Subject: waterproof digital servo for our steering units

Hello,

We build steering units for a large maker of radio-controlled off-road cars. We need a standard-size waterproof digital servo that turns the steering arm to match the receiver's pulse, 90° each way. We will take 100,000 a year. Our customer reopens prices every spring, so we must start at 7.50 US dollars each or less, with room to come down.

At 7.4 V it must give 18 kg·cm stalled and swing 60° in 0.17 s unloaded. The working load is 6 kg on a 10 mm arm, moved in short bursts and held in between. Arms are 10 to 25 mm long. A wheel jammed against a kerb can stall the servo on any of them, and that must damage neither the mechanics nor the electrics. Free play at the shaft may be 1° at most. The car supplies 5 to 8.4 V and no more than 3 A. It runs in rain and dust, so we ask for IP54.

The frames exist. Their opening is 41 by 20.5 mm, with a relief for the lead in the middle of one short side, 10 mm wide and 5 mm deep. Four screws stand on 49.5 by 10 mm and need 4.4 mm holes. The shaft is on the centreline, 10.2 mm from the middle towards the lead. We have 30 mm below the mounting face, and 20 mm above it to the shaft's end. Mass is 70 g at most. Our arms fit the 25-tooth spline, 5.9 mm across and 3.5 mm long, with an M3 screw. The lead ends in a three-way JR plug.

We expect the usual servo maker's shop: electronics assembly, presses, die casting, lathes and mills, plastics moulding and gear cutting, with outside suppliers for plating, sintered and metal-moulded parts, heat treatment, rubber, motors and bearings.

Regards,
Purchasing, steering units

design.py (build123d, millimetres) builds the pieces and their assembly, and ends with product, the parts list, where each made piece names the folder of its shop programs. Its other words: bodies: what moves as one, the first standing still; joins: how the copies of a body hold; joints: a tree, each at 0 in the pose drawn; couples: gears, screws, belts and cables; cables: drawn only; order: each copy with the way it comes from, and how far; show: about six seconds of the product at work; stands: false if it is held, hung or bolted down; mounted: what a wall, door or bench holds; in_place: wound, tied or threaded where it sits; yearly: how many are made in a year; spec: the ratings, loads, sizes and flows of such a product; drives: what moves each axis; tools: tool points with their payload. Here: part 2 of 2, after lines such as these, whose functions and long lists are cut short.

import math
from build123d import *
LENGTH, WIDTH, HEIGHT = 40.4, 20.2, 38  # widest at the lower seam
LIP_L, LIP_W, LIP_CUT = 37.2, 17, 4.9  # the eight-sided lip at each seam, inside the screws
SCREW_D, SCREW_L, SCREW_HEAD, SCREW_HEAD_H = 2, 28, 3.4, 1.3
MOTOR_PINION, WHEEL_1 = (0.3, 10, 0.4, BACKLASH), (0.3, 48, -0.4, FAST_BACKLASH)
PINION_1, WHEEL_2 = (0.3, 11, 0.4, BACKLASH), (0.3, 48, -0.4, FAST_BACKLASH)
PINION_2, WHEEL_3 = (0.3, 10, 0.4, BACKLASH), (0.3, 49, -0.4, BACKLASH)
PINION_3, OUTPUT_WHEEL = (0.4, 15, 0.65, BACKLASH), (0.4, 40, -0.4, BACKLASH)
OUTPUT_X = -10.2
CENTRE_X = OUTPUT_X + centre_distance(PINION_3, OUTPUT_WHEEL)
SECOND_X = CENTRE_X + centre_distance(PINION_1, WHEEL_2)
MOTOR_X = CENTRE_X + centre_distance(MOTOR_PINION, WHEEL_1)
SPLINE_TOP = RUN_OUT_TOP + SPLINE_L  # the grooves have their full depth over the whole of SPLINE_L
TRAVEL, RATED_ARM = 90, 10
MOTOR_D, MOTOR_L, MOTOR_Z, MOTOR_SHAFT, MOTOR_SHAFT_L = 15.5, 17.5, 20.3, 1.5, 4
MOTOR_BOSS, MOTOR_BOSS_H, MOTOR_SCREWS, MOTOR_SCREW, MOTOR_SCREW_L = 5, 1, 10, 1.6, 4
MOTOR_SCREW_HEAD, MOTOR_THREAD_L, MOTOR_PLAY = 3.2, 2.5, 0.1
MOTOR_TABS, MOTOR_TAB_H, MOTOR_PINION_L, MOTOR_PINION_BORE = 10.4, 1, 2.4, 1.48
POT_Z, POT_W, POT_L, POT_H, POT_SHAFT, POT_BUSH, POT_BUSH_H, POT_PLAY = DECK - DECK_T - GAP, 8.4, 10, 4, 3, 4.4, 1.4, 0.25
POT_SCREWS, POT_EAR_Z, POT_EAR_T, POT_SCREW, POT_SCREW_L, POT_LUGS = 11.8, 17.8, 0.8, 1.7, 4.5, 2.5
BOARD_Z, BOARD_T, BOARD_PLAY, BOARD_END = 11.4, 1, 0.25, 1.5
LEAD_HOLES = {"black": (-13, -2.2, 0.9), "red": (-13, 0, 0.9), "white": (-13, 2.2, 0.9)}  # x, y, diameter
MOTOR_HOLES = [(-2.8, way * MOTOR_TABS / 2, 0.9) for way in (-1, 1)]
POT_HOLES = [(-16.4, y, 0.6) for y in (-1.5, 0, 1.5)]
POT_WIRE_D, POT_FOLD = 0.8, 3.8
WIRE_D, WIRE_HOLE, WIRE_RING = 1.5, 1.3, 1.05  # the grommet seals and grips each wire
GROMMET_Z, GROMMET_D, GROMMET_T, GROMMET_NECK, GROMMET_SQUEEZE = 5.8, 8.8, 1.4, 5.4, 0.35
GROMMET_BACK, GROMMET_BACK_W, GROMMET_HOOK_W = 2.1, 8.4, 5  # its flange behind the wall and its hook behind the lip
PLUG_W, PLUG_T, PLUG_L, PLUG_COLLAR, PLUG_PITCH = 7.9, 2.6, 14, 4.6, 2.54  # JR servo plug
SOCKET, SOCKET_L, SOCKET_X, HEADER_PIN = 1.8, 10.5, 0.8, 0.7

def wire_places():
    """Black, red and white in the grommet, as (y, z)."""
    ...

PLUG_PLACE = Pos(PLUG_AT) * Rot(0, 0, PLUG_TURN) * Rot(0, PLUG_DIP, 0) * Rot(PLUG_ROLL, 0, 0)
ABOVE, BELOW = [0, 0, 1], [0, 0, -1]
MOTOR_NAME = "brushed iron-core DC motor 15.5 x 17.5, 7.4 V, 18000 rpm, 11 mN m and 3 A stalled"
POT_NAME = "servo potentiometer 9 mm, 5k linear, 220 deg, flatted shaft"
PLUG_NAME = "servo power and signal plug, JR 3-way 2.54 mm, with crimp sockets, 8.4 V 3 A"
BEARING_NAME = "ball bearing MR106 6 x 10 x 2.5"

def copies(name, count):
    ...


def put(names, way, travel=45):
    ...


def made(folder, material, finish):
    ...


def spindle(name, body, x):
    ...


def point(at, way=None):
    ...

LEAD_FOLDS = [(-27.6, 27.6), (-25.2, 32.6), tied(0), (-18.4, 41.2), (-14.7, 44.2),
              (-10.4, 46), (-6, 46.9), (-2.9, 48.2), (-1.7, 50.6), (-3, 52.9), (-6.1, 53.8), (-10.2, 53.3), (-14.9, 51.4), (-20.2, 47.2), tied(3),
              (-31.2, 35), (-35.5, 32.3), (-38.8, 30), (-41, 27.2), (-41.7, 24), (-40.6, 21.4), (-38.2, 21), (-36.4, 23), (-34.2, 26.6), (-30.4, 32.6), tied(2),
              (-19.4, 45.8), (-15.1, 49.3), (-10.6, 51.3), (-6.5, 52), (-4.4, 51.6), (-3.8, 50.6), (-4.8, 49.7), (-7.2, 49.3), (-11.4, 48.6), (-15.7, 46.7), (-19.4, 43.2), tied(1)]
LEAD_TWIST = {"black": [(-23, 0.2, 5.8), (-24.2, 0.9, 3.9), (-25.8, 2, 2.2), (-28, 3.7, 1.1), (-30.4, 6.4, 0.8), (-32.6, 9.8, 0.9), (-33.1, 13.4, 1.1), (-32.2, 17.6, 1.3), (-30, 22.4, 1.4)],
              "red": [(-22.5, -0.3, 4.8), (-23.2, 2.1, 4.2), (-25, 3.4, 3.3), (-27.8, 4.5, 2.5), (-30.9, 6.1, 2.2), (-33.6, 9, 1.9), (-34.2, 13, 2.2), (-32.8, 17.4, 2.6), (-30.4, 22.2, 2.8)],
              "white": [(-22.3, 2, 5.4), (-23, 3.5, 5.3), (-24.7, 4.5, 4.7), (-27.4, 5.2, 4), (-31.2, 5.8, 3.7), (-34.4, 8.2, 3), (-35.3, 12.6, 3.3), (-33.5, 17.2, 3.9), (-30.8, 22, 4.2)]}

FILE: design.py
def lead_wire(k, colour, finish):
    (y, z), (hole_x, hole_y, _) = wire_places()[k], LEAD_HOLES[colour]
    in_plug = lambda x: (PLUG_PLACE * Pos(x, (k - 1) * PLUG_PITCH, 0)).position
    to_mouth, height = tuple(in_plug(0) - in_plug(1)), 0.7 + (k + 0.5) * WIRE_D
    return {"d": WIRE_D, "finish": finish, "through": [
        point((hole_x, hole_y, BOARD_Z), BELOW), point((-LIP_L / 2 + GROMMET_BACK / 2, y, z), (-1, 0, 0)), point((-LENGTH / 2 - GROMMET_T, y, z), (-1, 0, 0)),
        *[point(at) for at in LEAD_TWIST[colour]], *[point((*at, height)) for at in LEAD_FOLDS],
        point(in_plug(PLUG_L), to_mouth), point(in_plug(SOCKET_X + SOCKET_L - 2), to_mouth)]}


def motor_wire(hole, finish):
    y, z = math.copysign(MOTOR_TABS / 2, hole[1]), MOTOR_Z - MOTOR_L - MOTOR_TAB_H / 2 - 0.15
    return {"d": 1.1, "finish": finish, "through": [
        point((MOTOR_X - 0.8, y, z), (-1, 0, 0)), point((hole[0] + 4.5, y, z), (-1, 0, 0)), point((*hole[:2], z + 4.5), ABOVE), point((*hole[:2], BOARD_Z), ABOVE)]}


def pot_wire(k, finish):
    """30 mm long, so that the board is soldered outside the case; the three lie one over the other, folded to an S, under the potentiometer."""
    (x, y, _), lug_x, lug_y, z = POT_HOLES[k], OUTPUT_X + POT_L / 2 - 1, (k - 1) * POT_LUGS, BOARD_Z + BOARD_T + 1.25 + k * POT_WIRE_D
    r = (lug_x - x) / 4
    folds = [((lug_x - r, POT_FOLD + r), (-1, 0, 0)), ((lug_x - 2 * r, POT_FOLD), (0, -1, 0)), ((x + 2 * r, 1 - POT_FOLD), (0, -1, 0)), ((x + r, 1 - POT_FOLD - r), (-1, 0, 0))]
    return {"d": POT_WIRE_D, "finish": finish, "through": [
        point((lug_x, lug_y, POT_Z - POT_H - 1.3), (0, 1, k / 2 - 1)), *[point((*at, z), way) for at, way in folds], point((x, y, BOARD_Z + BOARD_T), (0, 1, -2))]}


product = {
    "name": "Waterproof digital servo, 18 kg cm",
    "yearly": 100000,
    "pieces": {
        "Top case": made("top_case", "PA6-GF30", "black plastic"),
        "Middle case": made("middle_case", "PA6-GF30", "black plastic"),
        "Bottom case": made("bottom_case", "PA6-GF30", "black plastic"),
        "Output gear": made("output_gear", "case-hardening steel 16MnCr5", "nickel"),
        "Potentiometer driver": made("potentiometer_driver", "acetal (POM)", "black plastic"),
        "Third pinion": made("third_pinion", "case-hardening steel 16MnCr5", "blackened steel"),
        "Third wheel": made("third_wheel", "case-hardening steel 16MnCr5", "blackened steel"),
        "Second pinion": made("second_pinion", "case-hardening steel 16MnCr5", "blackened steel"),
        "Second wheel": made("second_wheel", "brass C360", "brass"),
        "First pinion": made("first_pinion", "case-hardening steel 16MnCr5", "blackened steel"),
        "First wheel": made("first_wheel", "brass C260", "brass"),
        "Motor pinion": made("motor_pinion", "brass C360", "brass"),
        "Deck bush": made("deck_bush", "brass C360", "brass"),
        "Centre bush": made("centre_bush", "brass C360", "brass"),
        "Second bush": made("second_bush", "brass C360", "brass"),
        "Case gasket": made("case_gasket", "silicone", "red rubber"),
        "Grommet": made("grommet", "rubber EPDM", "black rubber"),
        "Control board": made("control_board", "FR4", "green"),
        "Label": made("label", "PET", "black plastic"),
        "Motor": {"bought": MOTOR_NAME, "material": "steel", "finish": "zinc steel", "grams": 15.5,
                  "threads": [{"male": False, "d": MOTOR_SCREW, "pitch": 0.35, "from": [0, way * MOTOR_SCREWS / 2, 0], "to": [0, way * MOTOR_SCREWS / 2, -MOTOR_THREAD_L]} for way in (-1, 1)]},
        "Motor shaft": {"bought": MOTOR_NAME, "material": "steel", "finish": "steel", "grams": 0.3},
        "Motor screw": {"bought": "ISO7045 M1.6x4"},
        "Potentiometer": {"bought": POT_NAME, "material": "PBT", "finish": "dark green plastic", "grams": 1.1},
        "Potentiometer shaft": {"bought": POT_NAME, "material": "brass", "finish": "nickel", "grams": 0.6},
        "Potentiometer screw": {"bought": "TAPPING 1.7x4.5"},
        "Bearing inner ring": {"bought": BEARING_NAME, "material": "bearing steel", "finish": "steel", "grams": 0.2},
        "Bearing outer ring": {"bought": BEARING_NAME, "material": "bearing steel", "finish": "steel", "grams": 0.5},
        "Centre pin": {"bought": "hardened dowel pin 2 m6 x 15, steel", "material": "hardened steel, 60 HRC", "finish": "ground steel", "grams": 0.37},
        "Second pin": {"bought": "hardened dowel pin 1.5 m6 x 10, steel, ISO 8734", "material": "hardened steel, 60 HRC", "finish": "ground steel", "grams": 0.14},
        "Plug housing": {"bought": PLUG_NAME, "material": "PBT", "finish": "#303030 plastic", "grams": 0.2},
        "Plug socket": {"bought": PLUG_NAME, "material": "phosphor bronze", "finish": "brass", "grams": 0.08},
        "Twist tie": {"bought": "twist tie, gold foil with a wire core", "material": "PET", "finish": "#e0a53c plastic", "grams": 0.06},
        "Shaft O-ring": {"bought": "ORING 6x1", "material": "rubber NBR"},
        "Case screw": {"bought": "thread-forming pan head screw 2 x 28, small head, cross recess", "material": "stainless steel 304", "finish": "steel", "grams": 0.7,
                       "threads": [{"male": True, "d": SCREW_D, "pitch": -0.6, "from": [0, 0, 8 - SCREW_L], "to": [0, 0, -SCREW_L]}]},
    },
    "bodies": {
        "case": ["Middle case-1"],
        "output": ["Output gear-1", "Bearing outer ring-1", "Bearing inner ring-2", "Potentiometer driver-1", "Potentiometer shaft-1"],
        "third gear": ["Third pinion-1", "Third wheel-1"],
        "second gear": ["Second pinion-1", "Second wheel-1"],
        "first gear": ["First pinion-1", "First wheel-1"],
        "rotor": ["Motor shaft-1", "Motor pinion-1"],
    },
    "joins": [
        ["Motor pinion-1", "Motor shaft-1", "press"], ["First wheel-1", "First pinion-1", "press"],
        ["Second wheel-1", "Second pinion-1", "press"], ["Third wheel-1", "Third pinion-1", "press"],
        ["Deck bush-1", "Middle case-1", "press"], ["Centre bush-1", "Top case-1", "press"], ["Second bush-1", "Top case-1", "press"],
        ["Centre pin-1", "Deck bush-1", "press"], ["Second pin-1", "Middle case-1", "press"],
        ["Potentiometer driver-1", "Output gear-1", "press"],
        ["Bearing inner ring-1", "Middle case-1", "press"], ["Bearing outer ring-2", "Top case-1", "press"],
        ["Label-1", "Top case-1", "glue"],
    ],
    "joints": [
        {**spindle("output", "output", OUTPUT_X), "range": [-TRAVEL, TRAVEL]},  # the commanded range; the lug meets its blocks at STOP_ANGLE
        spindle("third gear", "third gear", CENTRE_X), spindle("second gear", "second gear", SECOND_X),
        spindle("first gear", "first gear", CENTRE_X), spindle("rotor", "rotor", MOTOR_X),
    ],
    "couples": [
        {"follows": "third gear", "drive": "output", "ratio": -OUTPUT_WHEEL[1] / PINION_3[1], "between": ["Third pinion-1", "Output gear-1"]},
        {"follows": "second gear", "drive": "third gear", "ratio": -WHEEL_3[1] / PINION_2[1], "between": ["Second pinion-1", "Third wheel-1"]},
        {"follows": "first gear", "drive": "second gear", "ratio": -WHEEL_2[1] / PINION_1[1], "between": ["First pinion-1", "Second wheel-1"]},
        {"follows": "rotor", "drive": "first gear", "ratio": -WHEEL_1[1] / MOTOR_PINION[1], "between": ["Motor pinion-1", "First wheel-1"]},
    ],
    # Lost motion at the spline is about 0.65 degrees: 0.2 in the teeth, 0.3 on the pins and 0.15 at the bearings
    # 11 mN m x 273.7 at 0.88 a stage gives 1.8 N m stalled; 18000 rpm gives 394 degrees a second
    "drives": [{"joint": "output", "by": ["Motor-1", "Motor shaft-1"], "rated": 0.6, "peak": 1.77, "speed": 394, "brake": False}],
    # The rated load is 6 kg on a 10 mm arm; the horn is the user's, so the point stands beside the bare spline
    "tools": [{"on": "Output gear-1", "at": [OUTPUT_X + RATED_ARM, 0, SPLINE_TOP], "payload_kg": 6}],
    "stands": False, "mounted": ["Top case-1"],  # in use it is bolted to its host by the ears
    # Supply rail: 5 to 8.4 V from the host, 3 A at most, by the red and black wires (22 AWG) to the board; the host stops the servo by cutting it.
    # Logic rail: 3.3 V, 10 mA, from the board's regulator, for the controller and the potentiometer.
    # Command: pulses of 500 to 2500 us, 2.4 to 5 V high, by the white wire to the controller.
    # Motor: the H-bridge of four MOSFETs (5 A and more), by two wires; a 10 milliohm shunt in the bridge's return gives the controller its current.
    # Potentiometer: the controller's converter, by three wires.
    # Overload: the controller chops the current at 3 A and sums its heat. 2 s of stall put 44 J into the winding (0.6 J/K, 75 K); the limit then falls
    # to 0.75 A (1.9 W hot, 85 K at 45 K/W). Holding the rated load takes 0.6 A at most, lifting it 1 A. Over 70 C at the chip's own sensor it lets go.
    # The controller's program is left out
    "cables": [
        lead_wire(0, "black", "black plastic"), lead_wire(1, "red", "#e02424 plastic"), lead_wire(2, "white", "white plastic"),
        motor_wire(MOTOR_HOLES[0], "brown plastic"), motor_wire(MOTOR_HOLES[1], "orange plastic"),
        pot_wire(0, "green plastic"), pot_wire(1, "yellow plastic"), pot_wire(2, "red plastic"),
    ],
    "order": [
        {"put": ["Middle case-1"]},
        {"group": "centre pin", "steps": [{"put": ["Deck bush-1"]}, put(["Centre pin-1"], ABOVE)]},
        put(["@centre pin"], ABOVE),
        put(["Second pin-1"], ABOVE),
        {"group": "motor", "steps": [{"put": ["Motor-1", "Motor shaft-1"]}, put(["Motor pinion-1"], ABOVE)]},
        put(["@motor"], BELOW),
        put(copies("Motor screw", 2), ABOVE),  # with thread locker
        put(["Potentiometer-1", "Potentiometer shaft-1"], BELOW),
        put(copies("Potentiometer screw", 2), BELOW),
        {"group": "first gear", "steps": [{"put": ["First pinion-1"]}, put(["First wheel-1"], BELOW)]},
        put(["@first gear"], ABOVE),
        put(["Bearing inner ring-1", "Bearing outer ring-1"], ABOVE),
        {"group": "second gear", "steps": [{"put": ["Second wheel-1"]}, put(["Second pinion-1"], ABOVE)]},
        put(["@second gear"], ABOVE),
        {"group": "output gear", "steps": [{"put": ["Output gear-1"]}, put(["Potentiometer driver-1"], BELOW)]},
        put(["@output gear"], ABOVE),
        {"group": "third gear", "steps": [{"put": ["Third pinion-1"]}, put(["Third wheel-1"], ABOVE)]},
        put(["@third gear"], ABOVE),  # teeth, pins and the shaft's O-ring are greased
        put(["Case gasket-2"], ABOVE),
        {"group": "top", "steps": [{"put": ["Top case-1"]}, put(["Shaft O-ring-1", "Centre bush-1", "Second bush-1"], BELOW),
                                   put(["Bearing inner ring-2", "Bearing outer ring-2"], BELOW)]},
        put(["@top"], ABOVE),
        put(["Case gasket-1"], BELOW),
        # The potentiometer and the motor come with their wires, the lead with its plug and grommet. All eight wires are soldered to the board
        # outside the case; the slack folds in as the board is seated, and the grommet follows on the lead and hooks over the lip.
        put(["Control board-1"], BELOW),
        put(["Grommet-1"], BELOW),
        put(["Bottom case-1"], BELOW),
        put(copies("Case screw", 4), BELOW),
        put(["Label-1"], ABOVE),
        put(["Plug housing-1", *copies("Plug socket", 3)], ABOVE),
        {"put": ["Twist tie-1"], "in_place": "tied"},
    ],
    "show": [{"move": {"output": TRAVEL}, "seconds": 1.2}, {"move": {"output": -TRAVEL}, "seconds": 2.4},
             {"move": {"output": TRAVEL / 2}, "seconds": 1.6}, {"move": {"output": 0}, "seconds": 0.8}],
    "spec": {"grams": 58, "volts": 7.4, "watts": 22, "ip": 54, "mates": [["Output gear-1", "M3"]], "loads": [{"joint": "output", "newton_metres": 1.77}]},
}
